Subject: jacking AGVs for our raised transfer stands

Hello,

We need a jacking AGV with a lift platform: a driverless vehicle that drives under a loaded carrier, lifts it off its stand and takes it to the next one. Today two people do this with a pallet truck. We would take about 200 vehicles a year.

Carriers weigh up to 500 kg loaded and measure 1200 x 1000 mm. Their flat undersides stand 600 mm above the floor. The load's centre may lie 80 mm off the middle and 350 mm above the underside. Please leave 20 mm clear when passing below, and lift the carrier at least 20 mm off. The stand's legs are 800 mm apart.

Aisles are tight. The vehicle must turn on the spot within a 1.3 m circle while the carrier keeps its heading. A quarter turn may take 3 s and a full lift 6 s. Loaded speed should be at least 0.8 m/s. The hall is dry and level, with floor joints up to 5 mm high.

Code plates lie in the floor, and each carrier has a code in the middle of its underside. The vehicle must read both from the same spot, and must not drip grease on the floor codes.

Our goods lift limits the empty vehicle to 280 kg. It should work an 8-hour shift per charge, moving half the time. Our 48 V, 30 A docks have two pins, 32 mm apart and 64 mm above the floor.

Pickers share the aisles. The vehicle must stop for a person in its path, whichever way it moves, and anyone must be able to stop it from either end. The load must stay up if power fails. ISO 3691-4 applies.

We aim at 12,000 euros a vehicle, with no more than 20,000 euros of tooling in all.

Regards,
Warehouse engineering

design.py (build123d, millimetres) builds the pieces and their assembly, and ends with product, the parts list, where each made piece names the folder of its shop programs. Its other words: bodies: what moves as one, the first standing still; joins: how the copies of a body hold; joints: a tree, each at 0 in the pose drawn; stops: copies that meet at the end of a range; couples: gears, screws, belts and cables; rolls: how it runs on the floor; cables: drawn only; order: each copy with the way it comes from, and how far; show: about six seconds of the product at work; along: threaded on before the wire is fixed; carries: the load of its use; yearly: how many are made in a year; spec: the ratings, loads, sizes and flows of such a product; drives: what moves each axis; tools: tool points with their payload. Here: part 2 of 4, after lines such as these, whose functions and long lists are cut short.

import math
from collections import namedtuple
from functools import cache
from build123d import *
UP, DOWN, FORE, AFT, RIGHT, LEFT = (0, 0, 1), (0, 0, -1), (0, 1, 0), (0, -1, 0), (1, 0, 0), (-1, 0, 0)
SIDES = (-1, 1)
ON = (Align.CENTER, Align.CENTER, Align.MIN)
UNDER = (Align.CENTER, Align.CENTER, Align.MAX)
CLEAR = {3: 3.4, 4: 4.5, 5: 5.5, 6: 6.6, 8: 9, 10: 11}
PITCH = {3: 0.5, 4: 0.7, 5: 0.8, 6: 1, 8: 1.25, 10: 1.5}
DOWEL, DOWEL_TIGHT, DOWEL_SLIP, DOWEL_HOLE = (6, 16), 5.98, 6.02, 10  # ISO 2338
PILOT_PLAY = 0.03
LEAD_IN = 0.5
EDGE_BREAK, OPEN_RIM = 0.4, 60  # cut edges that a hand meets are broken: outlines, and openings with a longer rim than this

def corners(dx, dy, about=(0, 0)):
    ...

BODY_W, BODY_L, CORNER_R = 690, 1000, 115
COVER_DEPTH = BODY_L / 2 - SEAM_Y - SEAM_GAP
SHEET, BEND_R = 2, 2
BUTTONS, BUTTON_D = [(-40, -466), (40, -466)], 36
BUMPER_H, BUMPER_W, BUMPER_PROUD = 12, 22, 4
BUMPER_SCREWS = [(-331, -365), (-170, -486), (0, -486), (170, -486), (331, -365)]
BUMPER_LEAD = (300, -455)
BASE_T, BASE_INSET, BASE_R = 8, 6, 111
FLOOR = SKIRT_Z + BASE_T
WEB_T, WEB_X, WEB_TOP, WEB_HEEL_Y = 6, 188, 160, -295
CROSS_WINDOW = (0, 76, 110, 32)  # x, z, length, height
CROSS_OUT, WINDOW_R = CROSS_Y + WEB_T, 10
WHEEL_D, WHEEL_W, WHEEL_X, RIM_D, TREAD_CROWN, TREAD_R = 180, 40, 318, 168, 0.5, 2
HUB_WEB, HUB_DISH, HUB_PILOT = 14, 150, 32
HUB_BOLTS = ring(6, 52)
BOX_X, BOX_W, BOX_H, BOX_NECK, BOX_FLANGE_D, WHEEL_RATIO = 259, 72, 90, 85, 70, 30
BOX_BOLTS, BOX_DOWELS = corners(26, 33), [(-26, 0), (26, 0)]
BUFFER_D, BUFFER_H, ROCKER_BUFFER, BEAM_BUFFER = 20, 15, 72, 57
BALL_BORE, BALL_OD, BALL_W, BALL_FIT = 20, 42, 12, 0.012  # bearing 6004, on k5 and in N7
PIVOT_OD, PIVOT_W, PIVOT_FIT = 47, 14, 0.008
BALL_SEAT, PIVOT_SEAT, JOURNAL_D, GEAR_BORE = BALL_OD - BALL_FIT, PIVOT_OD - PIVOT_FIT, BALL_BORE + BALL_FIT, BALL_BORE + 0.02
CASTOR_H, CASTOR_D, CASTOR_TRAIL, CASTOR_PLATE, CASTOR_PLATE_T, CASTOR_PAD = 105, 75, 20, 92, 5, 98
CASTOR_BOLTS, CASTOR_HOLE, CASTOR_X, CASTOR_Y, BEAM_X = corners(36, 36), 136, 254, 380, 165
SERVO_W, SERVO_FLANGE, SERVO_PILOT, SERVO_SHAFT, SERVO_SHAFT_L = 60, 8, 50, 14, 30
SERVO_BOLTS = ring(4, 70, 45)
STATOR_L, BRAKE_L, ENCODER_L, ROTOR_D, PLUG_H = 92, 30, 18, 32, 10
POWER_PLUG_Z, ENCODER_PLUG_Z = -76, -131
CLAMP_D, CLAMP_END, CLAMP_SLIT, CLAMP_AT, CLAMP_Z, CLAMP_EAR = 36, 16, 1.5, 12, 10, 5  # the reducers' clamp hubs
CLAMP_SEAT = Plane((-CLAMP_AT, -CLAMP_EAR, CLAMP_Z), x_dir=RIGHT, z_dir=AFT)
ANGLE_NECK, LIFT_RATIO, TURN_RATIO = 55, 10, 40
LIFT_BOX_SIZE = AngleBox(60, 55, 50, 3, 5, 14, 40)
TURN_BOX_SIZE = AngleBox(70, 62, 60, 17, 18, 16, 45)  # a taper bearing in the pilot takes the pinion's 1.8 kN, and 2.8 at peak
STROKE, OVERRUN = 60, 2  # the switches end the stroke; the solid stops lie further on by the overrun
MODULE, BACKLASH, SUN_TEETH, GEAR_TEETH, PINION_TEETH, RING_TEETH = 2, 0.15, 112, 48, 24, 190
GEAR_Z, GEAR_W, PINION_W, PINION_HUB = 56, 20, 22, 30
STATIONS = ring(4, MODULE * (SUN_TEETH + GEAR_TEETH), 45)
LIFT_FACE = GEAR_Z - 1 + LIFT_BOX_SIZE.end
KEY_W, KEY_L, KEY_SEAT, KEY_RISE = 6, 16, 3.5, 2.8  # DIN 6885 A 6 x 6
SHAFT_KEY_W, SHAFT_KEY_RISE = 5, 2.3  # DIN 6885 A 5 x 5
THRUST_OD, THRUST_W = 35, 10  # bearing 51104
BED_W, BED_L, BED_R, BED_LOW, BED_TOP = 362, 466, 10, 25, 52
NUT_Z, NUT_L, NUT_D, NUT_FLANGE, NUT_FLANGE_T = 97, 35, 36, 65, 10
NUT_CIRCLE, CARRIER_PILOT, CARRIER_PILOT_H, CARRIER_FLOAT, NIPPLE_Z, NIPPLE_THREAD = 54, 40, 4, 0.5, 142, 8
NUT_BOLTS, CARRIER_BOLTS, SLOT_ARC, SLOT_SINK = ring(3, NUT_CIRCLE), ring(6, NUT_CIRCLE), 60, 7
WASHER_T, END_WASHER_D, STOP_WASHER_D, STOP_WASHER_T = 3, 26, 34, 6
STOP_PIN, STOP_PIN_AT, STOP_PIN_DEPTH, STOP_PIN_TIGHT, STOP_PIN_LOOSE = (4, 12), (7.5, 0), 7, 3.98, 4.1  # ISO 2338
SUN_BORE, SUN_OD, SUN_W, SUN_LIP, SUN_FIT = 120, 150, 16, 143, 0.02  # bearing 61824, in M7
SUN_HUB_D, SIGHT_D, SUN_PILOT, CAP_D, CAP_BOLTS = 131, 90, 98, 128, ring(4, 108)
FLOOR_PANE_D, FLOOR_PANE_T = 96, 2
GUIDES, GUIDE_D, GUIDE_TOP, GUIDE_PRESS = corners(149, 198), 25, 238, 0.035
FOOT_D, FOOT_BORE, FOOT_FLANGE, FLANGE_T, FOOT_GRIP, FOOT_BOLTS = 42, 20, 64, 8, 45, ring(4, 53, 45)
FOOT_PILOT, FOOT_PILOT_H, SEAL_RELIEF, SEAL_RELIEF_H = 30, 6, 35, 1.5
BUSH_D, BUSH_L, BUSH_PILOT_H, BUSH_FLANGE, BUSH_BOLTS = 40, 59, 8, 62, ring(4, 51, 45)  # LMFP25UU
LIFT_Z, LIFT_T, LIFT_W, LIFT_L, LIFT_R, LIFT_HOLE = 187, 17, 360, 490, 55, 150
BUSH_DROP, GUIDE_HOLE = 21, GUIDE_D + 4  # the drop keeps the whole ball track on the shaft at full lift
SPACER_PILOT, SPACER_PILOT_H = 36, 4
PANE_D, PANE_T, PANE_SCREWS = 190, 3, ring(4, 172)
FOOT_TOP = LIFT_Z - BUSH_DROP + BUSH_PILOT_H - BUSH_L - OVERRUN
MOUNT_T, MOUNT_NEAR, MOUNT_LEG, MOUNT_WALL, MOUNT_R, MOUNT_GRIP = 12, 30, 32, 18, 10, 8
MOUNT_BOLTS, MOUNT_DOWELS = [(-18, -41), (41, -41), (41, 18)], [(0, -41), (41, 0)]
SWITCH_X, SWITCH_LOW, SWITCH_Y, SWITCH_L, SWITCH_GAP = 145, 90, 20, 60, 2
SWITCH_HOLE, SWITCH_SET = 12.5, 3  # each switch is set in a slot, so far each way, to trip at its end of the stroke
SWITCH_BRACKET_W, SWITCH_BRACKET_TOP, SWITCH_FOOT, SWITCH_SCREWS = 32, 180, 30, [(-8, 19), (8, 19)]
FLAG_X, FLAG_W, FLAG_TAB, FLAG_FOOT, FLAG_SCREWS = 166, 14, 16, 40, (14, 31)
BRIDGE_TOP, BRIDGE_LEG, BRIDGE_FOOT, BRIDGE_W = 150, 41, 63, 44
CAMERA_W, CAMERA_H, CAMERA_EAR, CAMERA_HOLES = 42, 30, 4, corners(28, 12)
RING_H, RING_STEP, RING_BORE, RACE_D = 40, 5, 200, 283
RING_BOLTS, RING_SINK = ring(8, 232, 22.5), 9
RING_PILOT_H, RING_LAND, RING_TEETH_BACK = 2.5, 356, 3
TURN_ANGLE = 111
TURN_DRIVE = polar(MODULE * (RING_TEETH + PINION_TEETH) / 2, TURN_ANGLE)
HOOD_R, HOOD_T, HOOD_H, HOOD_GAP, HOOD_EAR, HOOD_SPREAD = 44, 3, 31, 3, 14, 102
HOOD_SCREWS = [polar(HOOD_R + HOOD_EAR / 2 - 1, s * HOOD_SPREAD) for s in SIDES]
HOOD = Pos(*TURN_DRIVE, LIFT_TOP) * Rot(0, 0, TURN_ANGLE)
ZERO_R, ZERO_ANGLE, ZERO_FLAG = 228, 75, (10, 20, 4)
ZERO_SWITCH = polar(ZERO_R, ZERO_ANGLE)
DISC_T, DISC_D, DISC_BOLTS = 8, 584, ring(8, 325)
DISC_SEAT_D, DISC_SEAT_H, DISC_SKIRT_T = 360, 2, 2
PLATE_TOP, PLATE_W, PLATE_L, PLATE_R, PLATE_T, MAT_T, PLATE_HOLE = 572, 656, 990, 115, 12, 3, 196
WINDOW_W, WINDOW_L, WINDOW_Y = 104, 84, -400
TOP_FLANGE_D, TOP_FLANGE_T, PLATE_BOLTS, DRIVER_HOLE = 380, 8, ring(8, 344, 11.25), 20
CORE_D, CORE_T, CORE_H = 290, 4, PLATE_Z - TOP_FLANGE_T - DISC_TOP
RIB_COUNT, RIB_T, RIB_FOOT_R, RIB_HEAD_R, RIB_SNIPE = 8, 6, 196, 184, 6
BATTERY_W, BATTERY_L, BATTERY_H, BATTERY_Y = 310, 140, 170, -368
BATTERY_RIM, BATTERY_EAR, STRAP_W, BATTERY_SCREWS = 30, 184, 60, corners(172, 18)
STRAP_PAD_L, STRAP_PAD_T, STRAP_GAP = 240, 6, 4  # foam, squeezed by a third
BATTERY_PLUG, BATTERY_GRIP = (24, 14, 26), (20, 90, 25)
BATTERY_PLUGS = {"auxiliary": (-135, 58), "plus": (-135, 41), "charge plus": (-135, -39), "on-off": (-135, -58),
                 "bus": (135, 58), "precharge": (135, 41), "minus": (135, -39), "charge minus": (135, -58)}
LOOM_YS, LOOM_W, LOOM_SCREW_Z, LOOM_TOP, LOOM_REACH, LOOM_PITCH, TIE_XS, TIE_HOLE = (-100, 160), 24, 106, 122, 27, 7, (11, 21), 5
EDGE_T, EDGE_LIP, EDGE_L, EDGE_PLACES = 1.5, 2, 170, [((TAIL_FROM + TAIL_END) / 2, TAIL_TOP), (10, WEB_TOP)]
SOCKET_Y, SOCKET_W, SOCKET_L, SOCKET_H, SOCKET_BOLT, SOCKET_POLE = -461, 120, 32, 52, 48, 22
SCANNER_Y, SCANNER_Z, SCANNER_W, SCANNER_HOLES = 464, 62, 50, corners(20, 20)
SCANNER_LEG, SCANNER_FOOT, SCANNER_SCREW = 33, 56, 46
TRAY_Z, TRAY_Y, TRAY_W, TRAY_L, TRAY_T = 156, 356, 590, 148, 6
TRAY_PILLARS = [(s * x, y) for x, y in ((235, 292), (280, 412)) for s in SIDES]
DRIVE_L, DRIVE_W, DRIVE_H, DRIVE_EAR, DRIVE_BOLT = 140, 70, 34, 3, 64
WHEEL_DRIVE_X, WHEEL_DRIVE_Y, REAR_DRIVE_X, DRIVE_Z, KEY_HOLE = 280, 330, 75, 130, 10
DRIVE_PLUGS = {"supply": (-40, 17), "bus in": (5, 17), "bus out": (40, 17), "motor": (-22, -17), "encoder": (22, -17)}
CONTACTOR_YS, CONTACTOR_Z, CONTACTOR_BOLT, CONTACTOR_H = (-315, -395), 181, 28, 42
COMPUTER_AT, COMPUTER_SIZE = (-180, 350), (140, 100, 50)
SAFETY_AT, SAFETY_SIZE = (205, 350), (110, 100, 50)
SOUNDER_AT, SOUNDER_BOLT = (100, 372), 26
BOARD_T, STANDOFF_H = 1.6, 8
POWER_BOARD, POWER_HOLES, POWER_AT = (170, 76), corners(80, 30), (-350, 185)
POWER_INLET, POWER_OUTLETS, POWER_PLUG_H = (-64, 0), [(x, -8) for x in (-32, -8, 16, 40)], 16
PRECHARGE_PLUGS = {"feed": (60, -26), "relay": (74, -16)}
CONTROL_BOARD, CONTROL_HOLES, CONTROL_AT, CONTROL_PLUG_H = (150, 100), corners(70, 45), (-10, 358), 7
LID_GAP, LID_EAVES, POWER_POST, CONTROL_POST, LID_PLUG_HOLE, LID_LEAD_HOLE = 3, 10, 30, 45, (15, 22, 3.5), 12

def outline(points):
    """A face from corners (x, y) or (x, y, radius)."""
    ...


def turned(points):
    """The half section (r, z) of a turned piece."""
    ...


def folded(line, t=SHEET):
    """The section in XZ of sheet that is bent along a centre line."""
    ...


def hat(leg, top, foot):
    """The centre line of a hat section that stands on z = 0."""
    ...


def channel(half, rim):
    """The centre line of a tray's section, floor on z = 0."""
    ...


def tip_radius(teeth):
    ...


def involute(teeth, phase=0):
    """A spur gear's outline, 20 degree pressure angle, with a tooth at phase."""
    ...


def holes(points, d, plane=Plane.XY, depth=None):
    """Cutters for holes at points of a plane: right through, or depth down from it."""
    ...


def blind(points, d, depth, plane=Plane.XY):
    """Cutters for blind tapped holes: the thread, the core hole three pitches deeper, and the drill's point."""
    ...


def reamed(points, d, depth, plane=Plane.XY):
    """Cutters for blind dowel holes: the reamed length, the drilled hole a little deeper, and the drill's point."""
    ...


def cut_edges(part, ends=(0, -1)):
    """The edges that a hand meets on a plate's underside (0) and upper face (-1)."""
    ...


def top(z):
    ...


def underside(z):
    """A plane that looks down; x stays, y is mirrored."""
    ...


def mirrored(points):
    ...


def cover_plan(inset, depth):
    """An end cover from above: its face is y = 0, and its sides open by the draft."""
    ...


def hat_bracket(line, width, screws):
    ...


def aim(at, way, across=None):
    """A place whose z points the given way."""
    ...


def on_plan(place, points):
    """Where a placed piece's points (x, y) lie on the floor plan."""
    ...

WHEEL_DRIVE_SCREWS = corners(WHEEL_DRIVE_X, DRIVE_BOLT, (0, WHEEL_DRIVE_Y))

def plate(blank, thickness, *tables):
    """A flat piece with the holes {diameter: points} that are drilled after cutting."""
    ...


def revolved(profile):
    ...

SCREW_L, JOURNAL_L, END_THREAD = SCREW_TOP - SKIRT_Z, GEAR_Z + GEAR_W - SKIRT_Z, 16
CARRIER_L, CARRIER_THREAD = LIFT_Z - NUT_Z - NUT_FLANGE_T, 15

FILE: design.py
CARRIER_PROFILE = [(NUT_D / 2, 0, LEAD_IN), (NUT_FLANGE / 2, 0, LEAD_IN), (NUT_FLANGE / 2, CARRIER_L, LEAD_IN), (CARRIER_PILOT / 2, CARRIER_L),
                   (CARRIER_PILOT / 2, CARRIER_L + CARRIER_PILOT_H, LEAD_IN), (NUT_D / 2, CARRIER_L + CARRIER_PILOT_H, 0.3)]


NIPPLE_SEAT = Plane((NUT_FLANGE / 2, 0, NIPPLE_Z - NUT_Z - NUT_FLANGE_T), x_dir=FORE, z_dir=RIGHT)


def make_nut_carrier():
    # Its bore holds grease over the nut. The nut is bolted on so that the nipple looks outward, where a gun reaches it with the lift raised and a side panel off.
    with BuildPart() as p:
        revolve(turned(CARRIER_PROFILE), Axis.Z)
        add(blind(CARRIER_BOLTS, 5, CARRIER_THREAD, top(CARRIER_L)) + blind(CARRIER_BOLTS, 5, CARRIER_THREAD, underside(0)), mode=Mode.SUBTRACT)
        add(holes([(0, 0)], 6, NIPPLE_SEAT, NIPPLE_THREAD) + holes([(0, 0)], 6 - PITCH[6], NIPPLE_SEAT, NUT_FLANGE / 2), mode=Mode.SUBTRACT)
    return p.part


def pinion_profile(box):
    tip, teeth = tip_radius(PINION_TEETH), box.end - PINION_W
    return [(box.shaft / 2, box.collar, LEAD_IN), (PINION_HUB / 2, box.collar, LEAD_IN), (PINION_HUB / 2, teeth), (tip, teeth), (tip, box.end), (box.shaft / 2, box.end, LEAD_IN)]


def keyway_for(shaft):
    return SHAFT_KEY_W, shaft / 2 + SHAFT_KEY_RISE


GEAR_PROFILE = [(GEAR_BORE / 2, 0, LEAD_IN), (tip_radius(GEAR_TEETH), 0), (tip_radius(GEAR_TEETH), GEAR_W), (GEAR_BORE / 2, GEAR_W, 0.8)]
SUN_SEAT = SUN_OD - SUN_FIT
SUN_PROFILE = [(SUN_SEAT / 2, 0, LEAD_IN), (tip_radius(SUN_TEETH), 0), (tip_radius(SUN_TEETH), GEAR_W), (SUN_LIP / 2, GEAR_W, LEAD_IN), (SUN_LIP / 2, SUN_W), (SUN_SEAT / 2, SUN_W)]


def gear(profile, teeth, z, width, keyway=None):
    with BuildPart() as p:
        revolve(turned(profile), Axis.Z)
        gaps = Face(Wire.make_circle(tip_radius(teeth) + 1)).cut(involute(teeth))
        extrude(top(z) * gaps, width, UP, mode=Mode.SUBTRACT)
        if keyway:
            Box(keyway[1], keyway[0], 2 * (z + width), align=(Align.MIN, Align.CENTER, Align.CENTER), mode=Mode.SUBTRACT)
    return p.part


GEAR_KEYWAY = (KEY_W, BALL_BORE / 2 + KEY_RISE)


def make_screw_gear():
    return gear(GEAR_PROFILE, GEAR_TEETH, 0, GEAR_W, GEAR_KEYWAY)


def pinion(box):
    return gear(pinion_profile(box), PINION_TEETH, box.end - PINION_W, PINION_W, keyway_for(box.shaft))


def make_pinion():
    return pinion(LIFT_BOX_SIZE)


def make_turn_pinion():
    return pinion(TURN_BOX_SIZE)


def make_sun_gear():
    return gear(SUN_PROFILE, SUN_TEETH, 0, GEAR_W)


SUN_SHOULDER, SUN_SPIGOT, SUN_JOURNAL = GEAR_Z - BED_TOP, SUN_PILOT - PILOT_PLAY, SUN_BORE + BALL_FIT
SUN_HUB_H, PANE_SEAT = SUN_SHOULDER + SUN_W, FLOOR_PANE_D + 0.6
SUN_HUB_PROFILE = [(SIGHT_D / 2, -6, LEAD_IN), (SUN_SPIGOT / 2, -6, LEAD_IN), (SUN_SPIGOT / 2, 0), (SUN_HUB_D / 2, 0, LEAD_IN), (SUN_HUB_D / 2, SUN_SHOULDER, LEAD_IN),
                   (SUN_JOURNAL / 2, SUN_SHOULDER), (SUN_JOURNAL / 2, SUN_HUB_H, LEAD_IN), (PANE_SEAT / 2, SUN_HUB_H, 0.3), (PANE_SEAT / 2, SUN_HUB_H - FLOOR_PANE_T),
                   (SIGHT_D / 2, SUN_HUB_H - FLOOR_PANE_T)]


def make_sun_hub():
    with BuildPart() as p:
        revolve(turned(SUN_HUB_PROFILE), Axis.Z)
        add(holes(CAP_BOLTS, CLEAR[5]), mode=Mode.SUBTRACT)
    return p.part


def make_floor_pane():
    # Shuts the greased gears off from the floor; the lower camera reads the floor's codes through it
    return plate(Circle(FLOOR_PANE_D / 2), FLOOR_PANE_T)


def annulus(outside, bore):
    with BuildSketch(mode=Mode.PRIVATE) as s:
        Circle(outside / 2)
        Circle(bore / 2, mode=Mode.SUBTRACT)
    return s.sketch_local


def make_bearing_cap():
    return plate(annulus(CAP_D, SIGHT_D - 2), WASHER_T, {CLEAR[5]: CAP_BOLTS})


def make_end_washer():
    return plate(annulus(END_WASHER_D, CLEAR[6]), WASHER_T)


def make_stop_washer():
    # Pinned to its screw, so that the nut cannot undo it
    return plate(annulus(STOP_WASHER_D, CLEAR[6]), STOP_WASHER_T, {STOP_PIN_LOOSE: [STOP_PIN_AT]})


FOOT_H, GUIDE_L = FOOT_TOP - BED_TOP, GUIDE_TOP - FOOT_TOP + FOOT_GRIP
FOOT_SPIGOT, FOOT_SEAT = FOOT_PILOT - PILOT_PLAY, GUIDE_D - GUIDE_PRESS
# The foot's rim is the lift's lower stop: it meets the bushing's steel sleeve, clear of the seal
FOOT_PROFILE = [(FOOT_BORE / 2, -FOOT_PILOT_H), (FOOT_SPIGOT / 2, -FOOT_PILOT_H, LEAD_IN), (FOOT_SPIGOT / 2, 0), (FOOT_FLANGE / 2, 0, LEAD_IN), (FOOT_FLANGE / 2, FLANGE_T, LEAD_IN),
                (FOOT_D / 2, FLANGE_T), (FOOT_D / 2, FOOT_H, LEAD_IN), (SEAL_RELIEF / 2, FOOT_H), (SEAL_RELIEF / 2, FOOT_H - SEAL_RELIEF_H),
                (FOOT_SEAT / 2, FOOT_H - SEAL_RELIEF_H, LEAD_IN), (FOOT_SEAT / 2, FOOT_H - FOOT_GRIP), (FOOT_BORE / 2, FOOT_H - FOOT_GRIP)]
GUIDE_PROFILE = [(0, 0), (GUIDE_D / 2, 0, 1), (GUIDE_D / 2, GUIDE_L, 1), (0, GUIDE_L)]


def make_guide_foot():
    with BuildPart() as p:
        revolve(turned(FOOT_PROFILE), Axis.Z)
        add(holes(FOOT_BOLTS, CLEAR[6]), mode=Mode.SUBTRACT)
    return p.part


def make_guide_shaft():
    return revolved(GUIDE_PROFILE)


BUSH_SEAT, SPACER_SPIGOT = BUSH_D + 0.02, SPACER_PILOT - PILOT_PLAY
BUSH_SPACER_PROFILE = [(BUSH_SEAT / 2, 0, LEAD_IN), (BUSH_FLANGE / 2, 0, LEAD_IN), (BUSH_FLANGE / 2, BUSH_DROP, LEAD_IN), (SPACER_SPIGOT / 2, BUSH_DROP),
                       (SPACER_SPIGOT / 2, BUSH_DROP + SPACER_PILOT_H, LEAD_IN), (GUIDE_HOLE / 2, BUSH_DROP + SPACER_PILOT_H, LEAD_IN),
                       (GUIDE_HOLE / 2, BUSH_PILOT_H + 1), (BUSH_SEAT / 2, BUSH_PILOT_H + 1)]


def make_bushing_spacer():
    with BuildPart() as p:
        revolve(turned(BUSH_SPACER_PROFILE), Axis.Z)
        add(holes(BUSH_BOLTS, CLEAR[5]), mode=Mode.SUBTRACT)
    return p.part


MOUNT_H, MOUNT_FAR, MOUNT_THREAD = LIFT_FACE - BED_TOP, MOUNT_LEG + MOUNT_WALL, 15
MOUNT_OUTLINE = [(-MOUNT_NEAR, -MOUNT_FAR, 4), (MOUNT_FAR, -MOUNT_FAR, 4), (MOUNT_FAR, MOUNT_NEAR, 4), (-MOUNT_NEAR, MOUNT_NEAR, 4)]
MOUNT_ROOM = [(-MOUNT_FAR, -MOUNT_LEG), (MOUNT_LEG, -MOUNT_LEG, MOUNT_R), (MOUNT_LEG, MOUNT_FAR), (-MOUNT_FAR, MOUNT_FAR)]


def make_lift_drive_mount():
    with BuildPart() as p:
        extrude(outline(MOUNT_OUTLINE), MOUNT_H, UP)
        extrude(outline(MOUNT_ROOM), MOUNT_H - MOUNT_T, UP, mode=Mode.SUBTRACT)
        add(holes([(0, 0)], LIFT_BOX_SIZE.pilot + PILOT_PLAY, top(MOUNT_H)) + holes(SERVO_BOLTS, CLEAR[5], top(MOUNT_H), MOUNT_T), mode=Mode.SUBTRACT)
        add(blind(mirrored(MOUNT_BOLTS), 6, MOUNT_THREAD, underside(0)) + reamed(mirrored(MOUNT_DOWELS), DOWEL_SLIP, DOWEL_HOLE, underside(0)), mode=Mode.SUBTRACT)
    return p.part


CARRIER_SCREWS = [p for s in STATIONS for p in on_plan(Pos(*s), NUT_BOLTS)]
BUSH_SCREWS = [p for g in GUIDES for p in on_plan(Pos(*g), BUSH_BOLTS)]
FLAG_Y = -SWITCH_GAP
FLAG_HOLES = [(FLAG_X, FLAG_Y - y) for y in FLAG_SCREWS]
LIFT_TAPPED = {4: FLAG_HOLES + PANE_SCREWS + on_plan(HOOD, HOOD_SCREWS), 5: BUSH_SCREWS, 8: RING_BOLTS}
LIFT_DRILLED = {CLEAR[5]: on_plan(Pos(*TURN_DRIVE), SERVO_BOLTS)}
LIFT_BORES = {SPACER_PILOT: GUIDES, TURN_BOX_SIZE.pilot + PILOT_PLAY: [TURN_DRIVE]}
RING_SPIGOT, CARRIER_HOLE, SLOT_RECESS, SWITCH_D = RING_BORE - 2 * PILOT_PLAY, CARRIER_PILOT + 2 * CARRIER_FLOAT, NUT_FLANGE + 1, 12


def carrier_slots():
    """Three slots, each as long as the step between a carrier's six holes: a carrier can be fixed at any angle, and so its nut at any height."""
    with BuildSketch(mode=Mode.PRIVATE) as s:
        with PolarLocations(0, len(NUT_BOLTS)):
            SlotArc(Edge.make_circle(NUT_CIRCLE / 2, start_angle=-SLOT_ARC / 2, end_angle=SLOT_ARC / 2), CLEAR[5])
    return s.sketch_local


def make_lift_plate():
    with BuildPart() as p:
        with BuildSketch():
            RectangleRounded(LIFT_W, LIFT_L, LIFT_R)
        extrude(amount=LIFT_T)
        Cylinder(RING_SPIGOT / 2, LIFT_T + RING_PILOT_H, align=ON)
        chamfer(p.edges().group_by(Axis.Z)[-1], LEAD_IN)
        add(holes([(0, 0)], LIFT_HOLE) + holes(STATIONS, CARRIER_HOLE) + holes(STATIONS, SLOT_RECESS, top(LIFT_T), SLOT_SINK) + holes([ZERO_SWITCH], SWITCH_D), mode=Mode.SUBTRACT)
        for station in STATIONS:
            extrude(Pos(*station) * carrier_slots(), LIFT_T, UP, mode=Mode.SUBTRACT)
        add([h for table in (LIFT_BORES, LIFT_TAPPED, LIFT_DRILLED) for d, points in table.items() for h in holes(points, d)], mode=Mode.SUBTRACT)
    return p.part


def make_sight_pane():
    # Keeps what falls down the pedestal off the cameras and gears; the upper camera reads the rack's code through it
    return plate(Circle(PANE_D / 2), PANE_T, {CLEAR[5]: PANE_SCREWS})


def make_pinion_guard():
    # Shuts both nips of the turntable's mesh, and keeps its grease in
    with BuildPart() as p:
        with BuildSketch():
            Circle(HOOD_R)
            with Locations(HOOD_SCREWS):
                Circle(HOOD_EAR / 2)
        extrude(amount=HOOD_T)
        Cylinder(HOOD_R, HOOD_H, align=ON)
        Cylinder(HOOD_R - HOOD_T, HOOD_H, align=ON, mode=Mode.SUBTRACT)
        with Locations((-math.hypot(*TURN_DRIVE), 0)):
            Cylinder(tip_radius(RING_TEETH) + HOOD_GAP, HOOD_H, align=ON, mode=Mode.SUBTRACT)
        add(holes(HOOD_SCREWS, CLEAR[4]), mode=Mode.SUBTRACT)
    return p.part


# The tab's lower edge comes to the low switch's axis at the foot of the stroke, and its upper edge to the high switch's at the top
FLAG_DROP = LIFT_Z - SWITCH_LOW
FLAG_LINE = [(SHEET / 2, -FLAG_DROP), (SHEET / 2, -SHEET / 2), (FLAG_FOOT, -SHEET / 2)]


def make_lift_flag():
    with BuildPart() as p:
        extrude(folded(FLAG_LINE), FLAG_W / 2, both=True)
        with Locations((0, 0, -FLAG_DROP)):
            Box(SHEET, FLAG_X - SWITCH_X + FLAG_TAB / 2, FLAG_TAB, align=(Align.MIN, Align.MAX, Align.MIN))
        add(holes([(x, 0) for x in FLAG_SCREWS], CLEAR[4]), mode=Mode.SUBTRACT)
    return p.part


SWITCH_LINE = [(SHEET / 2, SWITCH_BRACKET_TOP - BED_TOP), (SHEET / 2, SHEET / 2), (SWITCH_FOOT, SHEET / 2)]
SWITCH_ZS = (SWITCH_LOW, SWITCH_LOW + FLAG_TAB + STROKE)


def make_switch_bracket():
    with BuildPart() as p:
        extrude(folded(SWITCH_LINE), SWITCH_BRACKET_W / 2, both=True)
        with BuildSketch(Plane.YZ):
            with Locations([(0, z - BED_TOP) for z in SWITCH_ZS]):
                SlotCenterToCenter(2 * SWITCH_SET, SWITCH_HOLE, rotation=90)
        extrude(amount=SHEET, mode=Mode.SUBTRACT)
        add(holes([(y, x) for x, y in SWITCH_SCREWS], CLEAR[5]), mode=Mode.SUBTRACT)
    return p.part


CAP_TOP = GEAR_Z + SUN_W + WASHER_T
BRIDGE_LINE = hat(BRIDGE_LEG, BRIDGE_TOP - CAP_TOP, BRIDGE_FOOT)
CAMERA_PLAIN, CAMERA_TAPPED = CAMERA_HOLES[::2], CAMERA_HOLES[1::2]


def make_camera_bridge():
    return hat_bracket(BRIDGE_LINE, BRIDGE_W, [(CAP_BOLTS[::2], CLEAR[5], SHEET), (CAMERA_PLAIN, CLEAR[4], BRIDGE_TOP - CAP_TOP)])


# ---------------------------------------------------------------- pedestal
DISC_SPIGOT = RACE_D + 0.04


def make_disc():
    # The slewing ring's seat and spigot are milled once the pedestal is welded
    with BuildPart() as p:
        extrude(annulus(DISC_D, PLATE_HOLE), DISC_T)
        chamfer(cut_edges(p.part, [-1]), EDGE_BREAK)
        extrude(annulus(DISC_SEAT_D, DISC_SPIGOT), DISC_SEAT_H, mode=Mode.SUBTRACT)
        add(holes(DISC_BOLTS, CLEAR[10]), mode=Mode.SUBTRACT)
    return p.part


def make_disc_skirt():
    # Flush with the disc's rim, and still below the deck at full lift, so that no gap opens and closes
    with BuildPart() as p:
        extrude(annulus(DISC_D, DISC_D - 2 * DISC_SKIRT_T), STROKE)
    return p.part


def make_pedestal_core():
    with BuildPart() as p:
        extrude(annulus(CORE_D, CORE_D - 2 * CORE_T), CORE_H)
    return p.part


def make_pedestal_rib():
    root = CORE_D / 2
    return plate(outline([(root + RIB_SNIPE, 0), (RIB_FOOT_R, 0), (RIB_HEAD_R, CORE_H), (root + RIB_SNIPE, CORE_H), (root, CORE_H - RIB_SNIPE), (root, RIB_SNIPE)]), RIB_T)


def top_flange_blank():
    with BuildSketch(mode=Mode.PRIVATE) as s:
        add(annulus(TOP_FLANGE_D, PLATE_HOLE))
        with Locations(DISC_BOLTS):  # the driver's way to the disc screws
            Circle(DRIVER_HOLE / 2, mode=Mode.SUBTRACT)
        with Locations(PLATE_BOLTS):
            Circle(CLEAR[8] / 2, mode=Mode.SUBTRACT)
    return s.sketch_local


def make_top_flange():
    with BuildPart() as p:
        extrude(top_flange_blank(), TOP_FLANGE_T, UP)
        chamfer(cut_edges(p.part), EDGE_BREAK)
    return p.part


def make_zero_flag():
    return plate(outline(corners(ZERO_FLAG[0] / 2, ZERO_FLAG[1] / 2)), ZERO_FLAG[2])


def load_blank():
    with BuildSketch(mode=Mode.PRIVATE) as s:
        RectangleRounded(PLATE_W, PLATE_L, PLATE_R)
        Circle(PLATE_HOLE / 2, mode=Mode.SUBTRACT)
    return s.sketch_local


def make_load_plate():
    # Screwed from below, so that the glued mat stays on
    with BuildPart() as p:
        extrude(load_blank(), PLATE_T, UP)
        chamfer(cut_edges(p.part), EDGE_BREAK)
        add(holes(PLATE_BOLTS, 8), mode=Mode.SUBTRACT)
    return p.part


def make_load_mat():
    with BuildPart() as p:
        with BuildSketch():
            add(load_blank())
            with Locations((0, WINDOW_Y)):
                RectangleRounded(WINDOW_W, WINDOW_L, 6, mode=Mode.SUBTRACT)
        extrude(amount=MAT_T)
    return p.part


# ---------------------------------------------------------------- carriers of the electrics
BATTERY_LINE = channel(BATTERY_L / 2 + SHEET, BATTERY_RIM)
STRAP_LINE = hat(BATTERY_W / 2 + SHEET, BATTERY_H + STRAP_GAP + SHEET, BATTERY_EAR)
SCANNER_LINE = hat(SCANNER_LEG, SCANNER_Z - FLOOR, SCANNER_FOOT)


def ears(size):
    """The two screws of a boxed unit."""
    return [(s * (size[0] / 2 + 7), 0) for s in SIDES]


UNIT_SCREWS = on_plan(Pos(*COMPUTER_AT), ears(COMPUTER_SIZE)) + on_plan(Pos(*SAFETY_AT), ears(SAFETY_SIZE))
SOUNDER_HOLES = [(0, s * SOUNDER_BOLT) for s in SIDES]
TRAY_TAPPED = {3: on_plan(Pos(*CONTROL_AT), CONTROL_HOLES), 4: UNIT_SCREWS + on_plan(Pos(*SOUNDER_AT), SOUNDER_HOLES)}


def make_battery_tray():
    with BuildPart() as p:
        extrude(folded(BATTERY_LINE), BATTERY_EAR, both=True)
        add(holes([(y, x) for x, y in BATTERY_SCREWS], CLEAR[6]), mode=Mode.SUBTRACT)
    return p.part


def make_battery_strap():
    return hat_bracket(STRAP_LINE, STRAP_W, [(BATTERY_SCREWS, CLEAR[6], SHEET)])


def make_scanner_bracket():
    return hat_bracket(SCANNER_LINE, SCANNER_W + 4, [([(s * SCANNER_SCREW, 0) for s in SIDES], CLEAR[5], SHEET), (SCANNER_HOLES[::2], CLEAR[4], SCANNER_Z - FLOOR)])


def tray_blank():
    with BuildSketch(mode=Mode.PRIVATE) as s:
        with Locations((0, TRAY_Y)):
            RectangleRounded(TRAY_W, TRAY_L, 8)
        with Locations(WHEEL_DRIVE_SCREWS[:2]):  # the key's way to the wheel drives
            Circle(KEY_HOLE / 2, mode=Mode.SUBTRACT)
    return s.sketch_local


def make_electronics_tray():
    return plate(tray_blank(), TRAY_T, TRAY_TAPPED, {CLEAR[5]: TRAY_PILLARS})


def make_strap_pad():
    return plate(outline(corners(STRAP_PAD_L / 2, STRAP_W / 2)), STRAP_PAD_T)


LOOM_LINE = [(SHEET / 2, LOOM_SCREW_Z - 6), (SHEET / 2, LOOM_TOP - SHEET / 2), (LOOM_REACH, LOOM_TOP - SHEET / 2)]
LOOM_SCREWS = [(s * LOOM_W / 4, LOOM_SCREW_Z) for s in SIDES]


def make_loom_bracket():
    with BuildPart() as p:
        extrude(folded(LOOM_LINE), LOOM_W / 2, both=True)
        add(holes(LOOM_SCREWS, CLEAR[4], Plane.YZ) + holes([(x, 0) for x in TIE_XS], TIE_HOLE, top(LOOM_TOP)), mode=Mode.SUBTRACT)
    return p.part


def make_power_board():
    return plate(outline([(x, y, 2) for x, y in corners(POWER_BOARD[0] / 2, POWER_BOARD[1] / 2)]), BOARD_T, {3.2: POWER_HOLES})


def make_controller_board():
    return plate(outline([(x, y, 2) for x, y in corners(CONTROL_BOARD[0] / 2, CONTROL_BOARD[1] / 2)]), BOARD_T, {3.2: CONTROL_HOLES})


def lid_line(board, post):
    """A lid's section across its board, from the board's upper face; its walls end just short of what the board stands on."""
    half, foot = board[1] / 2 + LID_GAP + SHEET / 2, LID_GAP - STANDOFF_H - BOARD_T
    return [(-half, foot), (-half, post + SHEET / 2), (half, post + SHEET / 2), (half, foot)]


def across(points):
    """A board's points as its lid has them."""
    return [(y, -x) for x, y in points]


POWER_LID_LINE = lid_line(POWER_BOARD, POWER_POST)
CONTROL_LID_LINE = [*lid_line(CONTROL_BOARD, CONTROL_POST)[:2], (CONTROL_BOARD[1] / 2 + LID_EAVES, CONTROL_POST + SHEET / 2)]


def make_power_lid():
    # Shut toward the castor below and the deck above; the plugs go in through its face
    with BuildPart() as p:
        extrude(folded(POWER_LID_LINE), POWER_BOARD[0] / 2 + LID_EAVES, both=True)
        with BuildSketch(top(POWER_POST)):
            with Locations(across([POWER_INLET])):
                RectangleRounded(*LID_PLUG_HOLE)
            with Locations(across(POWER_OUTLETS)):
                RectangleRounded(*LID_PLUG_HOLE, rotation=90)
        extrude(amount=SHEET, mode=Mode.SUBTRACT)
        add(holes(across(PRECHARGE_PLUGS.values()), LID_LEAD_HOLE, top(POWER_POST)) + holes(across(POWER_HOLES), CLEAR[3], top(POWER_POST)), mode=Mode.SUBTRACT)
    return p.part


def make_controller_lid():
    # A roof with eaves, and a wall toward the gap round the disc; the leads leave under the eaves
    with BuildPart() as p:
        extrude(folded(CONTROL_LID_LINE), CONTROL_BOARD[0] / 2 + LID_EAVES, both=True)
        add(holes(across(CONTROL_HOLES), CLEAR[3], top(CONTROL_POST)), mode=Mode.SUBTRACT)
    return p.part


# ---------------------------------------------------------------- bought units
RUN = 0.05


def servo_block(start, length, bore):
    """A length of the motor's square frame, its corners relieved for the flange screws."""
    with BuildPart(mode=Mode.PRIVATE) as p:
        with BuildSketch(top(start)):
            Rectangle(SERVO_W, SERVO_W)
            with Locations(corners(SERVO_W / 2, SERVO_W / 2)):
                RectangleRounded(23, 23, 6, mode=Mode.SUBTRACT)
            Circle(bore / 2, mode=Mode.SUBTRACT)
        extrude(amount=-length)
    return p.part


def plug(at, way, size=(14, 14), across=None):
    """A keyed socket with its plug in it."""
    return aim(at, way, across) * Solid.extrude(outline([(size[0] / 2, size[1] / 2, 4), *corners(size[0] / 2, size[1] / 2)[1:]]).face(), (0, 0, PLUG_H))


def shaft_key(start, length, shaft=SERVO_SHAFT):
    return Pos(0, -SHAFT_KEY_W / 2 + 0.01, start) * Solid.make_box(shaft / 2 + 2, SHAFT_KEY_W - 0.02, length)


def make_servo_stator():
    with BuildPart() as p:
        with BuildSketch():
            RectangleRounded(SERVO_W, SERVO_W, 5)
        extrude(amount=-SERVO_FLANGE)
        Cylinder(SERVO_PILOT / 2 - 0.01, 3, align=ON)
        add(servo_block(-SERVO_FLANGE, STATOR_L - SERVO_FLANGE, SERVO_SHAFT + RUN))
        add(plug((0, SERVO_W / 2, POWER_PLUG_Z), FORE, (16, 16)))
        add(holes([(0, 0)], SERVO_SHAFT + RUN) + holes([(0, 0)], ROTOR_D + 1, top(-14), STATOR_L - 24) + holes(SERVO_BOLTS, CLEAR[5]), mode=Mode.SUBTRACT)
    return p.part


def make_servo_rotor():
    tail, r = -STATOR_L - BRAKE_L - 10, SERVO_SHAFT / 2
    with BuildPart() as p:
        revolve(turned([(0, tail), (r, tail), (r, 10.2 - STATOR_L), (ROTOR_D / 2, 10.2 - STATOR_L), (ROTOR_D / 2, -14.2), (r, -14.2), (r, SERVO_SHAFT_L, LEAD_IN), (0, SERVO_SHAFT_L)]), Axis.Z)
        add(shaft_key(6, 22))
    return p.part


def make_servo_brake():
    with BuildPart() as p:
        add(servo_block(-STATOR_L, BRAKE_L, SERVO_SHAFT + 1))
    return p.part

def make_servo_encoder():
    with BuildPart() as p:
        add(servo_block(-STATOR_L - BRAKE_L, ENCODER_L - 3, 2 * SERVO_SHAFT))
        with Locations((0, 0, 3 - STATOR_L - BRAKE_L - ENCODER_L)):
            Cylinder(SERVO_W / 2 - 3, 3, align=UNDER)
        add(plug((0, SERVO_W / 2, ENCODER_PLUG_Z), FORE, (14, 10), RIGHT))
    return p.part


def input_shaft(neck, crown):
    """A reducer's clamp hub and bevel pinion, from the motor's face inward."""
    with BuildPart() as p:
        revolve(turned([(SERVO_SHAFT / 2, 4, LEAD_IN), (CLAMP_D / 2, 4), (CLAMP_D / 2, CLAMP_END), (12.5, CLAMP_END), (12.5, neck - crown - 1), (10, neck - crown - 1), (10, neck - crown), (6, neck - 0.6 * crown),
                        (0, neck - 0.6 * crown), (0, SERVO_SHAFT_L + 1), (SERVO_SHAFT / 2, SERVO_SHAFT_L + 1)]), Axis.Z)
        Box(keyway_for(SERVO_SHAFT)[1], SHAFT_KEY_W, SERVO_SHAFT_L, align=(Align.MIN, Align.CENTER, Align.MIN), mode=Mode.SUBTRACT)
        Box(CLAMP_D, CLAMP_SLIT, SERVO_SHAFT_L, align=(Align.MAX, Align.CENTER, Align.MIN), mode=Mode.SUBTRACT)
        add(holes([(0, 0)], 7.5, CLAMP_SEAT.offset(20), 20) + holes([(0, 0)], CLEAR[4], CLAMP_SEAT, CLAMP_EAR) + holes([(0, 0)], 4, CLAMP_SEAT), mode=Mode.SUBTRACT)
    return p.part


def motor_neck(face, length):
    """A reducer's neck and motor flange; face looks toward the motor."""
    with BuildPart(mode=Mode.PRIVATE) as p:
        with BuildSketch(face):
            RectangleRounded(SERVO_W, SERVO_W, 5)
        extrude(amount=-10)
        with BuildSketch(face):
            Circle(SERVO_W / 2 - 2)
        extrude(amount=-length)
    return p.part


def neck_bores(face, neck, key_way):
    """Pilot, room for the clamp hub, input bore, flange threads, and the key's way to the clamp screw."""
    return (holes([(0, 0)], SERVO_PILOT, face, 3.5) + holes([(0, 0)], CLAMP_D + 4, face, CLAMP_END + 1) + holes([(0, 0)], 25 + RUN, face, neck - 12) + holes(SERVO_BOLTS, 5, face, 10)
            + holes([(0, 0)], 8, key_way.offset(SERVO_W / 2), SERVO_W / 2))


BOX_INPUT = Plane((0, BOX_NECK, 0), x_dir=RIGHT, z_dir=FORE)
BOX_KEY_WAY = Plane((CLAMP_EAR, BOX_NECK - CLAMP_Z, -CLAMP_AT), z_dir=RIGHT)
BOX_FACE, BOX_CROWN, BOX_THREAD = WHEEL_X - WHEEL_W / 2 - BOX_X, 30, 14


def make_wheel_reducer():
    with BuildPart() as p:
        Box(BOX_W, BOX_H, BOX_H)
        fillet(p.edges().filter_by(Axis.X), 4)
        add(motor_neck(BOX_INPUT, BOX_NECK - BOX_H / 2 + 1))
        add(holes([(0, 0)], BOX_FLANGE_D + RUN, Plane.YZ.offset(BOX_W / 2), BOX_W / 2 + 13) + holes([(0, 0)], 30 + RUN, Plane.YZ, 31) + neck_bores(BOX_INPUT, BOX_NECK, BOX_KEY_WAY), mode=Mode.SUBTRACT)
        add(holes(BOX_BOLTS, 8, top(BOX_H / 2), BOX_THREAD) + holes(BOX_BOLTS, 8, underside(-BOX_H / 2), BOX_THREAD), mode=Mode.SUBTRACT)
        add(holes(BOX_DOWELS, DOWEL_SLIP, top(BOX_H / 2), 8) + holes(BOX_DOWELS, DOWEL_SLIP, underside(-BOX_H / 2), 8), mode=Mode.SUBTRACT)
    return p.part


def make_wheel_reducer_input():
    return input_shaft(BOX_NECK, BOX_CROWN)


def make_wheel_reducer_output():
    with BuildPart() as p:
        revolve(turned([(0, -30.9), (15, -30.9), (15, 6.6), (0.6 * BOX_CROWN, 6.6), (BOX_CROWN, 10.6), (BOX_CROWN, 18), (BOX_FLANGE_D / 2, 18), (BOX_FLANGE_D / 2, BOX_FACE, LEAD_IN),
                        (HUB_PILOT / 2 - 0.02, BOX_FACE), (HUB_PILOT / 2 - 0.02, BOX_FACE + 8, LEAD_IN), (0, BOX_FACE + 8)]), Axis.Z)
        add(holes(HUB_BOLTS, 8, top(BOX_FACE), BOX_THREAD), mode=Mode.SUBTRACT)
    return p.part


ANGLE_CROWN = 19


def angle_input(axis):
    return Plane((ANGLE_NECK, 0, -axis), x_dir=FORE, z_dir=RIGHT)


def angle_case(box, upright):
    """A right-angle planetary reducer; upright is -1 where it is mounted head down."""
    key_way = Plane((ANGLE_NECK - CLAMP_Z, -upright * CLAMP_AT, upright * CLAMP_EAR - box.axis), z_dir=(0, 0, upright))
    with BuildPart() as p:
        with BuildSketch():
            RectangleRounded(box.frame, box.frame, 5)
        extrude(amount=-SERVO_FLANGE)
        Cylinder(box.pilot / 2, box.pilot_l, align=ON)
        chamfer(p.edges().group_by(Axis.Z)[-1], LEAD_IN)
        Cylinder(SERVO_W / 2 - 1, box.axis, align=UNDER)
        with Locations((0, 0, -box.axis)):
            Box(box.frame, box.frame, SERVO_W)
        add(motor_neck(angle_input(box.axis), ANGLE_NECK - SERVO_W / 2 + 1))
        add(holes([(0, 0)], box.shaft + 4 + RUN, top(box.pilot_l), box.pilot_l + box.axis + 25) + holes([(0, 0)], 46, top(-10), box.axis + 3)
            + neck_bores(angle_input(box.axis), ANGLE_NECK, key_way) + holes(SERVO_BOLTS, 5, top(0), SERVO_FLANGE), mode=Mode.SUBTRACT)
    return p.part


def angle_output(box):
    r, journal, axis = box.shaft / 2, box.shaft / 2 + 2, box.axis
    with BuildPart() as p:
        revolve(turned([(0, -axis - 24.9), (journal, -axis - 24.9), (journal, 6.6 - axis), (0.6 * ANGLE_CROWN, 6.6 - axis), (ANGLE_CROWN, 10.6 - axis), (ANGLE_CROWN, 14 - axis), (22, 14 - axis),
                        (22, -10.1), (journal, -10.1), (journal, box.collar), (r, box.collar), (r, box.end - 0.2, LEAD_IN), (0, box.end - 0.2)]), Axis.Z)
        add(shaft_key(box.end - 26, 25, box.shaft))
        add(holes([(0, 0)], 6, top(box.end), END_THREAD), mode=Mode.SUBTRACT)
    return p.part


def make_lift_reducer():
    return angle_case(LIFT_BOX_SIZE, -1)


def make_lift_reducer_output():
    return angle_output(LIFT_BOX_SIZE)


def make_turn_reducer():
    return angle_case(TURN_BOX_SIZE, 1)


def make_turn_reducer_output():
    return angle_output(TURN_BOX_SIZE)


def make_angle_reducer_input():
    return input_shaft(ANGLE_NECK, ANGLE_CROWN)


FORK_Z, FORK_TOP, FORK_W, TWIN_W, CASTOR_AXLE = 82, 90, 58, 22, 12


def make_castor_plate():
    with BuildPart() as p:
        with BuildSketch(top(CASTOR_H)):
            RectangleRounded(CASTOR_PLATE, CASTOR_PLATE, 8)
            with Locations(CASTOR_BOLTS):
                Circle(CLEAR[8] / 2, mode=Mode.SUBTRACT)
        extrude(amount=-CASTOR_PLATE_T)
        revolve(turned([(0, FORK_Z - 4), (13, FORK_Z - 4), (13, FORK_Z - RUN), (8, FORK_Z - RUN), (8, FORK_TOP), (34, FORK_TOP, 2), (34, CASTOR_H - 1), (0, CASTOR_H - 1)]), Axis.Z)
    return p.part


def make_castor_fork():
    axle = (-CASTOR_TRAIL, CASTOR_D / 2)
    with BuildPart() as p:
        extrude(Plane.YZ * outline([(-28, FORK_TOP, 3), (axle[0] - 14, axle[1] - 12, 10), (axle[0] + 14, axle[1] - 12, 10), (28, FORK_Z - 10, 10), (28, FORK_TOP, 3)]), FORK_W / 2, both=True)
        with Locations((0, 0, FORK_Z)):
            Box(FORK_W - 6, 2 * CASTOR_D, CASTOR_D, align=UNDER, mode=Mode.SUBTRACT)
        add(holes([(0, 0)], 16 + RUN, top(FORK_TOP), FORK_TOP - FORK_Z), mode=Mode.SUBTRACT)
        with Locations((0, *axle)):
            Cylinder(CASTOR_AXLE / 2, FORK_W + 6, rotation=(0, 90, 0))
    return p.part


def make_castor_wheels():
    bore, half = CASTOR_AXLE / 2 + RUN, FORK_W / 2 - 4
    side = [(bore, half + 0.8), (12, half + 0.8), (12, half - 3), (27, half - 3), (28, half), (CASTOR_D / 2, half, 3), (CASTOR_D / 2, half - TWIN_W, 3), (12, half - TWIN_W)]
    with BuildPart() as p:
        revolve(Plane.XZ * outline(side + [(r, -z, *rest) for r, z, *rest in side[::-1]]), Axis.Z)
    return p.part


def inner_ring(bore, outside, width):
    return revolved([(bore / 2, 0, 0.3), (outside / 2, 0), (outside / 2, width), (bore / 2, width, 0.3)])


def outer_ring(bore, land, outside, width):
    """The outer ring with its seals, which stand back from its faces."""
    return revolved([(bore / 2, 0.4), (land / 2, 0.4), (land / 2, 0), (outside / 2, 0, 0.3), (outside / 2, width, 0.3), (land / 2, width), (land / 2, width - 0.4), (bore / 2, width - 0.4)])


def make_6004_inner():
    return inner_ring(BALL_BORE, 27, BALL_W)


def make_6004_outer():
    return outer_ring(27.1, 35, BALL_OD, BALL_W)


def make_6204_inner():
    return inner_ring(BALL_BORE, 28.6, PIVOT_W)


def make_6204_outer():
    return outer_ring(28.7, 40, PIVOT_OD, PIVOT_W)


def make_sun_bearing_inner():
    return inner_ring(SUN_BORE, SUN_HUB_D - 1, SUN_W)


def make_sun_bearing_outer():
    return outer_ring(SUN_HUB_D - 0.9, SUN_LIP - 3, SUN_OD, SUN_W)


def make_thrust_seat():
    return revolved([(10.5, 0), (THRUST_OD / 2, 0, 0.3), (THRUST_OD / 2, 3), (16, 3), (16, THRUST_W - 3), (11.5, THRUST_W - 3), (11.5, 3), (10.5, 3)])


def make_thrust_washer():
    return inner_ring(BALL_BORE, THRUST_OD, 3)


def make_key():
    with BuildPart() as p:
        with BuildSketch():
            SlotOverall(KEY_L, KEY_W)
        extrude(amount=KEY_W)
    return p.part


def make_ball_bushing():
    bore, end = GUIDE_D / 2 + 0.02, BUSH_PILOT_H - BUSH_L
    with BuildPart() as p:
        revolve(turned([(bore, end, LEAD_IN), (BUSH_D / 2, end, LEAD_IN), (BUSH_D / 2, -FLANGE_T), (BUSH_FLANGE / 2, -FLANGE_T), (BUSH_FLANGE / 2, 0), (BUSH_D / 2, 0),
                        (BUSH_D / 2, BUSH_PILOT_H, LEAD_IN), (bore, BUSH_PILOT_H, LEAD_IN)]), Axis.Z)
        add(holes(BUSH_BOLTS, CLEAR[5]), mode=Mode.SUBTRACT)
    return p.part


def race(play):
    """The slewing ring's ball row, in section."""
    return [(RACE_D / 2 + play + r, RING_H / 2 + z) for r, z in ((0, -8), (6, -3), (6, 3), (0, 8))]


def make_slewing_inner():
    height = RING_H - RING_STEP
    with BuildPart() as p:
        revolve(turned([(RING_BORE / 2, 0, LEAD_IN), (RACE_D / 2, 0, 1), *race(0), (RACE_D / 2, height, 1), (RING_BORE / 2, height, 1)]), Axis.Z)
        with Locations([(*b, height) for b in RING_BOLTS]):
            CounterBoreHole(CLEAR[8] / 2, 7.5, RING_SINK)
    return p.part


RING_THREAD = 22


def make_slewing_gear():
    with BuildPart() as p:
        extrude(top(RING_STEP) * involute(RING_TEETH, TURN_ANGLE), RING_H - RING_STEP - RING_TEETH_BACK, UP)
        with Locations((0, 0, RING_H)):
            Cylinder(RING_LAND / 2, RING_TEETH_BACK, align=UNDER)
        revolve(turned([(0, 0), (RACE_D / 2 + RUN, 0), *race(RUN), (RACE_D / 2 + RUN, RING_H - LEAD_IN), (RACE_D / 2 + RUN + LEAD_IN, RING_H), (0, RING_H)]), Axis.Z, mode=Mode.SUBTRACT)
        add(holes(DISC_BOLTS, 10, top(RING_H), RING_THREAD), mode=Mode.SUBTRACT)
    return p.part


def make_buffer():
    return revolved([(0, -BASE_T), (3, -BASE_T, LEAD_IN), (3, 0), (BUFFER_D / 2, 0), (BUFFER_D / 2, BUFFER_H), (0, BUFFER_H)])


def grommet(length, height, r, t):
    """A ring of U section round a window in a plate of thickness t."""
    with BuildPart() as p:
        with BuildSketch():
            RectangleRounded(length + 2 * EDGE_LIP, height + 2 * EDGE_LIP, r + EDGE_LIP)
            RectangleRounded(length - 2 * EDGE_T, height - 2 * EDGE_T, r - EDGE_T, mode=Mode.SUBTRACT)
        extrude(amount=t / 2 + EDGE_T, both=True)
        with BuildSketch():
            Rectangle(2 * length, 2 * height)
            RectangleRounded(length, height, r, mode=Mode.SUBTRACT)
        extrude(amount=t / 2, both=True, mode=Mode.SUBTRACT)
    return p.part


def make_lift_grommet():
    return grommet(*CROSS_WINDOW[2:], WINDOW_R, WEB_T)


def make_turn_grommet():
    return grommet(*CROSS_WINDOW[2:], WINDOW_R, WEB_T)


def make_plug_grommet():
    return grommet(*LID_PLUG_HOLE, SHEET)


def make_lead_grommet():
    r, half = LID_LEAD_HOLE / 2, SHEET / 2
    side = [(r - EDGE_T, half + EDGE_T), (r + EDGE_LIP, half + EDGE_T), (r + EDGE_LIP, half), (r, half)]
    return revolved(side + mirrored(side[::-1]))


def make_edge_strip():
    with BuildPart() as p:
        with Locations((0, 0, EDGE_T)):
            Box(WEB_T + 2 * EDGE_T, EDGE_L, EDGE_T + 2 * EDGE_LIP, align=UNDER)
        Box(WEB_T - 0.2, EDGE_L, 2 * EDGE_LIP, align=UNDER, mode=Mode.SUBTRACT)
    return p.part


def make_bumper():
    lead = (BUMPER_LEAD[0], BUMPER_LEAD[1] + BODY_L / 2)
    with BuildPart() as p:
        extrude(cover_plan(-BUMPER_PROUD, COVER_DEPTH), BUMPER_H, DOWN)
        fillet(p.edges().group_by(Axis.Z)[0].filter_by(lambda e: e.center().Y < COVER_DEPTH - 1), 6)
        extrude(cover_plan(BUMPER_W, COVER_DEPTH + 1), BUMPER_H, DOWN, mode=Mode.SUBTRACT)
        with Locations([Pos(x, y + BODY_L / 2, -BUMPER_H) * Rot(180, 0, 0) for x, y in BUMPER_SCREWS]):
            CounterBoreHole(CLEAR[4] / 2, 4, BUMPER_H - 5)
        with Locations(lead):
            Cylinder(3, BASE_T + 4, align=ON)
    return p.part


def make_switch():
    return revolved([(0, -SWITCH_L), (4, -SWITCH_L), (4, 8 - SWITCH_L), (6, 8 - SWITCH_L), (6, 0, LEAD_IN), (0, 0)])


BARREL_D, BARREL_L, PANEL_BODY = 22, 16, 42


def panel_unit(head):
    """A 22 mm panel device: head above z = 0, threaded barrel and contact body below."""
    with BuildPart() as p:
        revolve(Plane.XZ * outline([(0, -PANEL_BODY), (10, -PANEL_BODY, 1), (10, -BARREL_L), (BARREL_D / 2, -BARREL_L), (BARREL_D / 2, 0), *head]), Axis.Z)
    return p.part


def make_stop_button():
    return panel_unit([(15, 0), (15, 6, 1), (9, 6), (9, 12), (20, 12, 1), (20, 22, 5), (0, 24)])


def make_deck_button():
    return panel_unit([(BUTTON_D / 2, 0), (BUTTON_D / 2, 1.5, 1), (10, 1.5), (10, 1), (0, 1)])


def make_lamp():
    return panel_unit([(14, 0), (14, 2, 1.5), (0, 2.5)])


def make_release_switch():
    return panel_unit([(14, 0), (14, 2, 1), (9, 2), (9, 3.5, 0.5), (0, 3.5)])


def make_service_inlet():
    return panel_unit([(14, 0), (14, 2, 1), (8, 2), (8, -10), (0, -10)])


def make_nipple():
    with BuildPart() as p:
        with BuildSketch():
            RegularPolygon(3.5, 6, major_radius=False)
        extrude(amount=3)
        revolve(Plane.XZ * outline([(0, -5.5), (3, -5.5), (3, 3), (2.3, 4), (2.3, 6), (3.25, 7.5, 1), (2, 10), (0, 10)]), Axis.Z)
    return p.part


def make_battery():
    with BuildPart() as p:
        Box(BATTERY_W, BATTERY_L, BATTERY_H, align=ON)
        fillet(p.edges(), 4)
        with Locations([(*at, BATTERY_H) for at in BATTERY_PLUGS.values()]):  # keyed sockets with their angled plugs
            Box(*BATTERY_PLUG, align=ON)
        with Locations([(s * (BATTERY_W - BATTERY_GRIP[0]) / 2, 0, BATTERY_H - 20) for s in SIDES]):  # a hand grip in each end
            Box(*BATTERY_GRIP, align=UNDER, mode=Mode.SUBTRACT)
    return p.part


def make_charging_socket():
    mouth = Plane((0, -SOCKET_L / 2, SOCKET_H / 2), x_dir=RIGHT, z_dir=AFT)
    with BuildPart() as p:
        Box(SOCKET_W, SOCKET_L, SOCKET_H, align=ON)
        with BuildSketch(mouth):
            SlotOverall(84, 40)
        extrude(amount=-12, taper=20, mode=Mode.SUBTRACT)
        add(holes([(-16, 0), (16, 0)], 10, mouth, 26) + holes([(s * SOCKET_BOLT, 0) for s in SIDES], 6, underside(0), 14), mode=Mode.SUBTRACT)
        with Locations([(s * SOCKET_POLE, 6, SOCKET_H) for s in SIDES]):
            Cylinder(7, PLUG_H, align=ON)
    return p.part


def boxed_unit(size, screws, sockets, fins=0):
    """An electronic unit on a flanged foot; sockets are (point, way)."""
    length, width, height = size
    with BuildPart() as p:
        Box(2 * screws[1][0] + 12, width, DRIVE_EAR, align=ON)
        Box(length, width, height, align=ON)
        if fins:
            with Locations((0, 0, height)), GridLocations(length / (fins + 1), 0, fins, 1):
                Box(length / (fins + 1) / 2, width, 6, align=UNDER, mode=Mode.SUBTRACT)
        add([plug(at, way) for at, way in sockets])
        add(holes(screws, CLEAR[4]), mode=Mode.SUBTRACT)
    return p.part


DRIVE_SCREWS, DRIVE_SIZE = [(s * DRIVE_BOLT, 0) for s in SIDES], (DRIVE_L - 26, DRIVE_W, DRIVE_H)
CONVERTER_PLUGS = {"in": (-40, 17), "wake": (0, 17), "out": (40, 17)}
PLUG_Z = 28
COMPUTER_PLUGS = {"upper camera": (-62, -1), "lower camera": (-45, -1), "link": (58, 1), "scanner": (38, 1)}  # x, and rear or front face
SAFETY_PLUGS = {"coil": (-44, -1), "precharge": (-26, -1), "reset": (8, -1), "rear stop": (26, -1), "rear bumper": (44, -1),
                "link": (-44, 1), "scanner": (-26, 1), "front stop": (-8, 1), "front bumper": (25, 1)}
ANTENNA_FACE, ANTENNAS = Plane((-COMPUTER_SIZE[0] / 2, 0, 0), x_dir=AFT, z_dir=LEFT), [(-25, 30), (25, 30)]


def face_plugs(size, plugs):
    return [((x, e * size[1] / 2, PLUG_Z), (0, e, 0)) for x, e in plugs.values()]


def make_servo_drive():
    return boxed_unit(DRIVE_SIZE, DRIVE_SCREWS, [((*at, DRIVE_H), UP) for at in DRIVE_PLUGS.values()])


def make_converter():
    return boxed_unit(DRIVE_SIZE, DRIVE_SCREWS, [((*at, DRIVE_H), UP) for at in CONVERTER_PLUGS.values()])


def make_computer():
    with BuildPart() as p:
        add(boxed_unit(COMPUTER_SIZE, ears(COMPUTER_SIZE), face_plugs(COMPUTER_SIZE, COMPUTER_PLUGS), fins=13))
        add(holes(ANTENNAS, 6, ANTENNA_FACE, 8), mode=Mode.SUBTRACT)
    return p.part


def make_antenna():
    return revolved([(0, -6), (3, -6), (3, 0), (5, 0), (5, 14), (4, 16), (3.5, 60, 1), (0, 60)])


def make_safety_unit():
    return boxed_unit(SAFETY_SIZE, ears(SAFETY_SIZE), face_plugs(SAFETY_SIZE, SAFETY_PLUGS))


CONTACTOR_SCREWS = [(0, s * CONTACTOR_BOLT) for s in SIDES]
CONTACTOR_PLUGS = {"in": (12, 8), "out": (-12, 8), "coil": (0, -11)}


def make_contactor():
    with BuildPart() as p:
        with BuildSketch():
            SlotOverall(2 * CONTACTOR_BOLT + 14, 24, rotation=90)
        extrude(amount=DRIVE_EAR)
        with BuildSketch():
            RectangleRounded(46, 42, 6)
        extrude(amount=CONTACTOR_H)
        add([plug((*at, CONTACTOR_H), UP) for at in CONTACTOR_PLUGS.values()])
        add(holes(CONTACTOR_SCREWS, CLEAR[4]), mode=Mode.SUBTRACT)
    return p.part


def make_sounder():
    with BuildPart() as p:
        with BuildSketch():
            SlotOverall(2 * SOUNDER_BOLT + 12, 14, rotation=90)
        extrude(amount=DRIVE_EAR)
        Cylinder(19, 24, align=ON)
        add(holes(SOUNDER_HOLES, CLEAR[4]) + holes([(0, 0)], 8, top(24), 6), mode=Mode.SUBTRACT)
    return p.part


def make_scanner():
    with BuildPart() as p:
        with BuildSketch():
            RectangleRounded(SCANNER_W, SCANNER_W, 4)
        extrude(amount=35)
        revolve(turned([(0, 35), (19, 35), (22, 60), (22, 70, 2), (0, 70)]), Axis.Z)
        add([plug((s * SCANNER_W / 2, -8, 22), (s, 0, 0)) for s in SIDES])
        add(holes(mirrored(SCANNER_HOLES[::2]), 4, underside(0), 8), mode=Mode.SUBTRACT)
    return p.part


def make_camera():
    with BuildPart() as p:
        Box(2 * CAMERA_HOLES[0][0] + 12, CAMERA_W, CAMERA_EAR, align=ON)
        Box(CAMERA_W, CAMERA_W, CAMERA_H, align=ON)
        revolve(turned([(0, CAMERA_H), (20, CAMERA_H), (20, CAMERA_H + 5), (11, CAMERA_H + 5), (11, CAMERA_H + 14), (8, CAMERA_H + 14), (8, CAMERA_H + 11), (0, CAMERA_H + 12)]), Axis.Z)
        add(plug((0, -CAMERA_W / 2, CAMERA_H / 2), AFT))
        add(holes(CAMERA_PLAIN, CLEAR[4]) + holes(CAMERA_TAPPED, 4), mode=Mode.SUBTRACT)
    return p.part


# ---------------------------------------------------------------- fasteners
CAP_HEAD, KEY_AF = {3: 5.5, 4: 7, 5: 8.5, 6: 10, 8: 13, 10: 16}, {3: 2.5, 4: 3, 5: 4, 6: 5, 8: 6, 10: 8}
BUTTON_HEAD = {5: (9.5, 2.75, 3), 6: (10.5, 3.3, 4)}


@cache
def make_screw(standard, d, length):
    tip = [(0, -length), (d / 2, -length, min(0.12 * d, 0.6))]
    if standard == "ISO4762":
        head, high, key = [(d / 2, 0), (CAP_HEAD[d] / 2, 0), (CAP_HEAD[d] / 2, d, d / 10), (0, d)], d, KEY_AF[d]
    else:
        across, high, key = BUTTON_HEAD[d]
        head = [(d / 2, 0), (across / 2, 0), (across / 2, 0.15 * high), (0.42 * across, 0.6 * high), (0.27 * across, high), (0, high)]
    with BuildPart() as p:
        revolve(turned(tip + head), Axis.Z)
        with BuildSketch(top(high)):
            RegularPolygon(key / 2, 6, major_radius=False)
        extrude(amount=-0.6 * key, mode=Mode.SUBTRACT)
    return p.part


@cache
def make_hex_nut(d, across, height):
    with BuildPart() as p:
        with BuildSketch():
            RegularPolygon(across / 2, 6, major_radius=False)
            Circle(d / 2, mode=Mode.SUBTRACT)
        extrude(amount=height)
    return p.part


def make_washer(outside, bore, thickness):
    return plate(annulus(outside, bore), thickness)


def make_dowel(d, length):
    return revolved([(0, 0), (d / 2, 0, d / 10), (d / 2, length, d / 10), (0, length)])
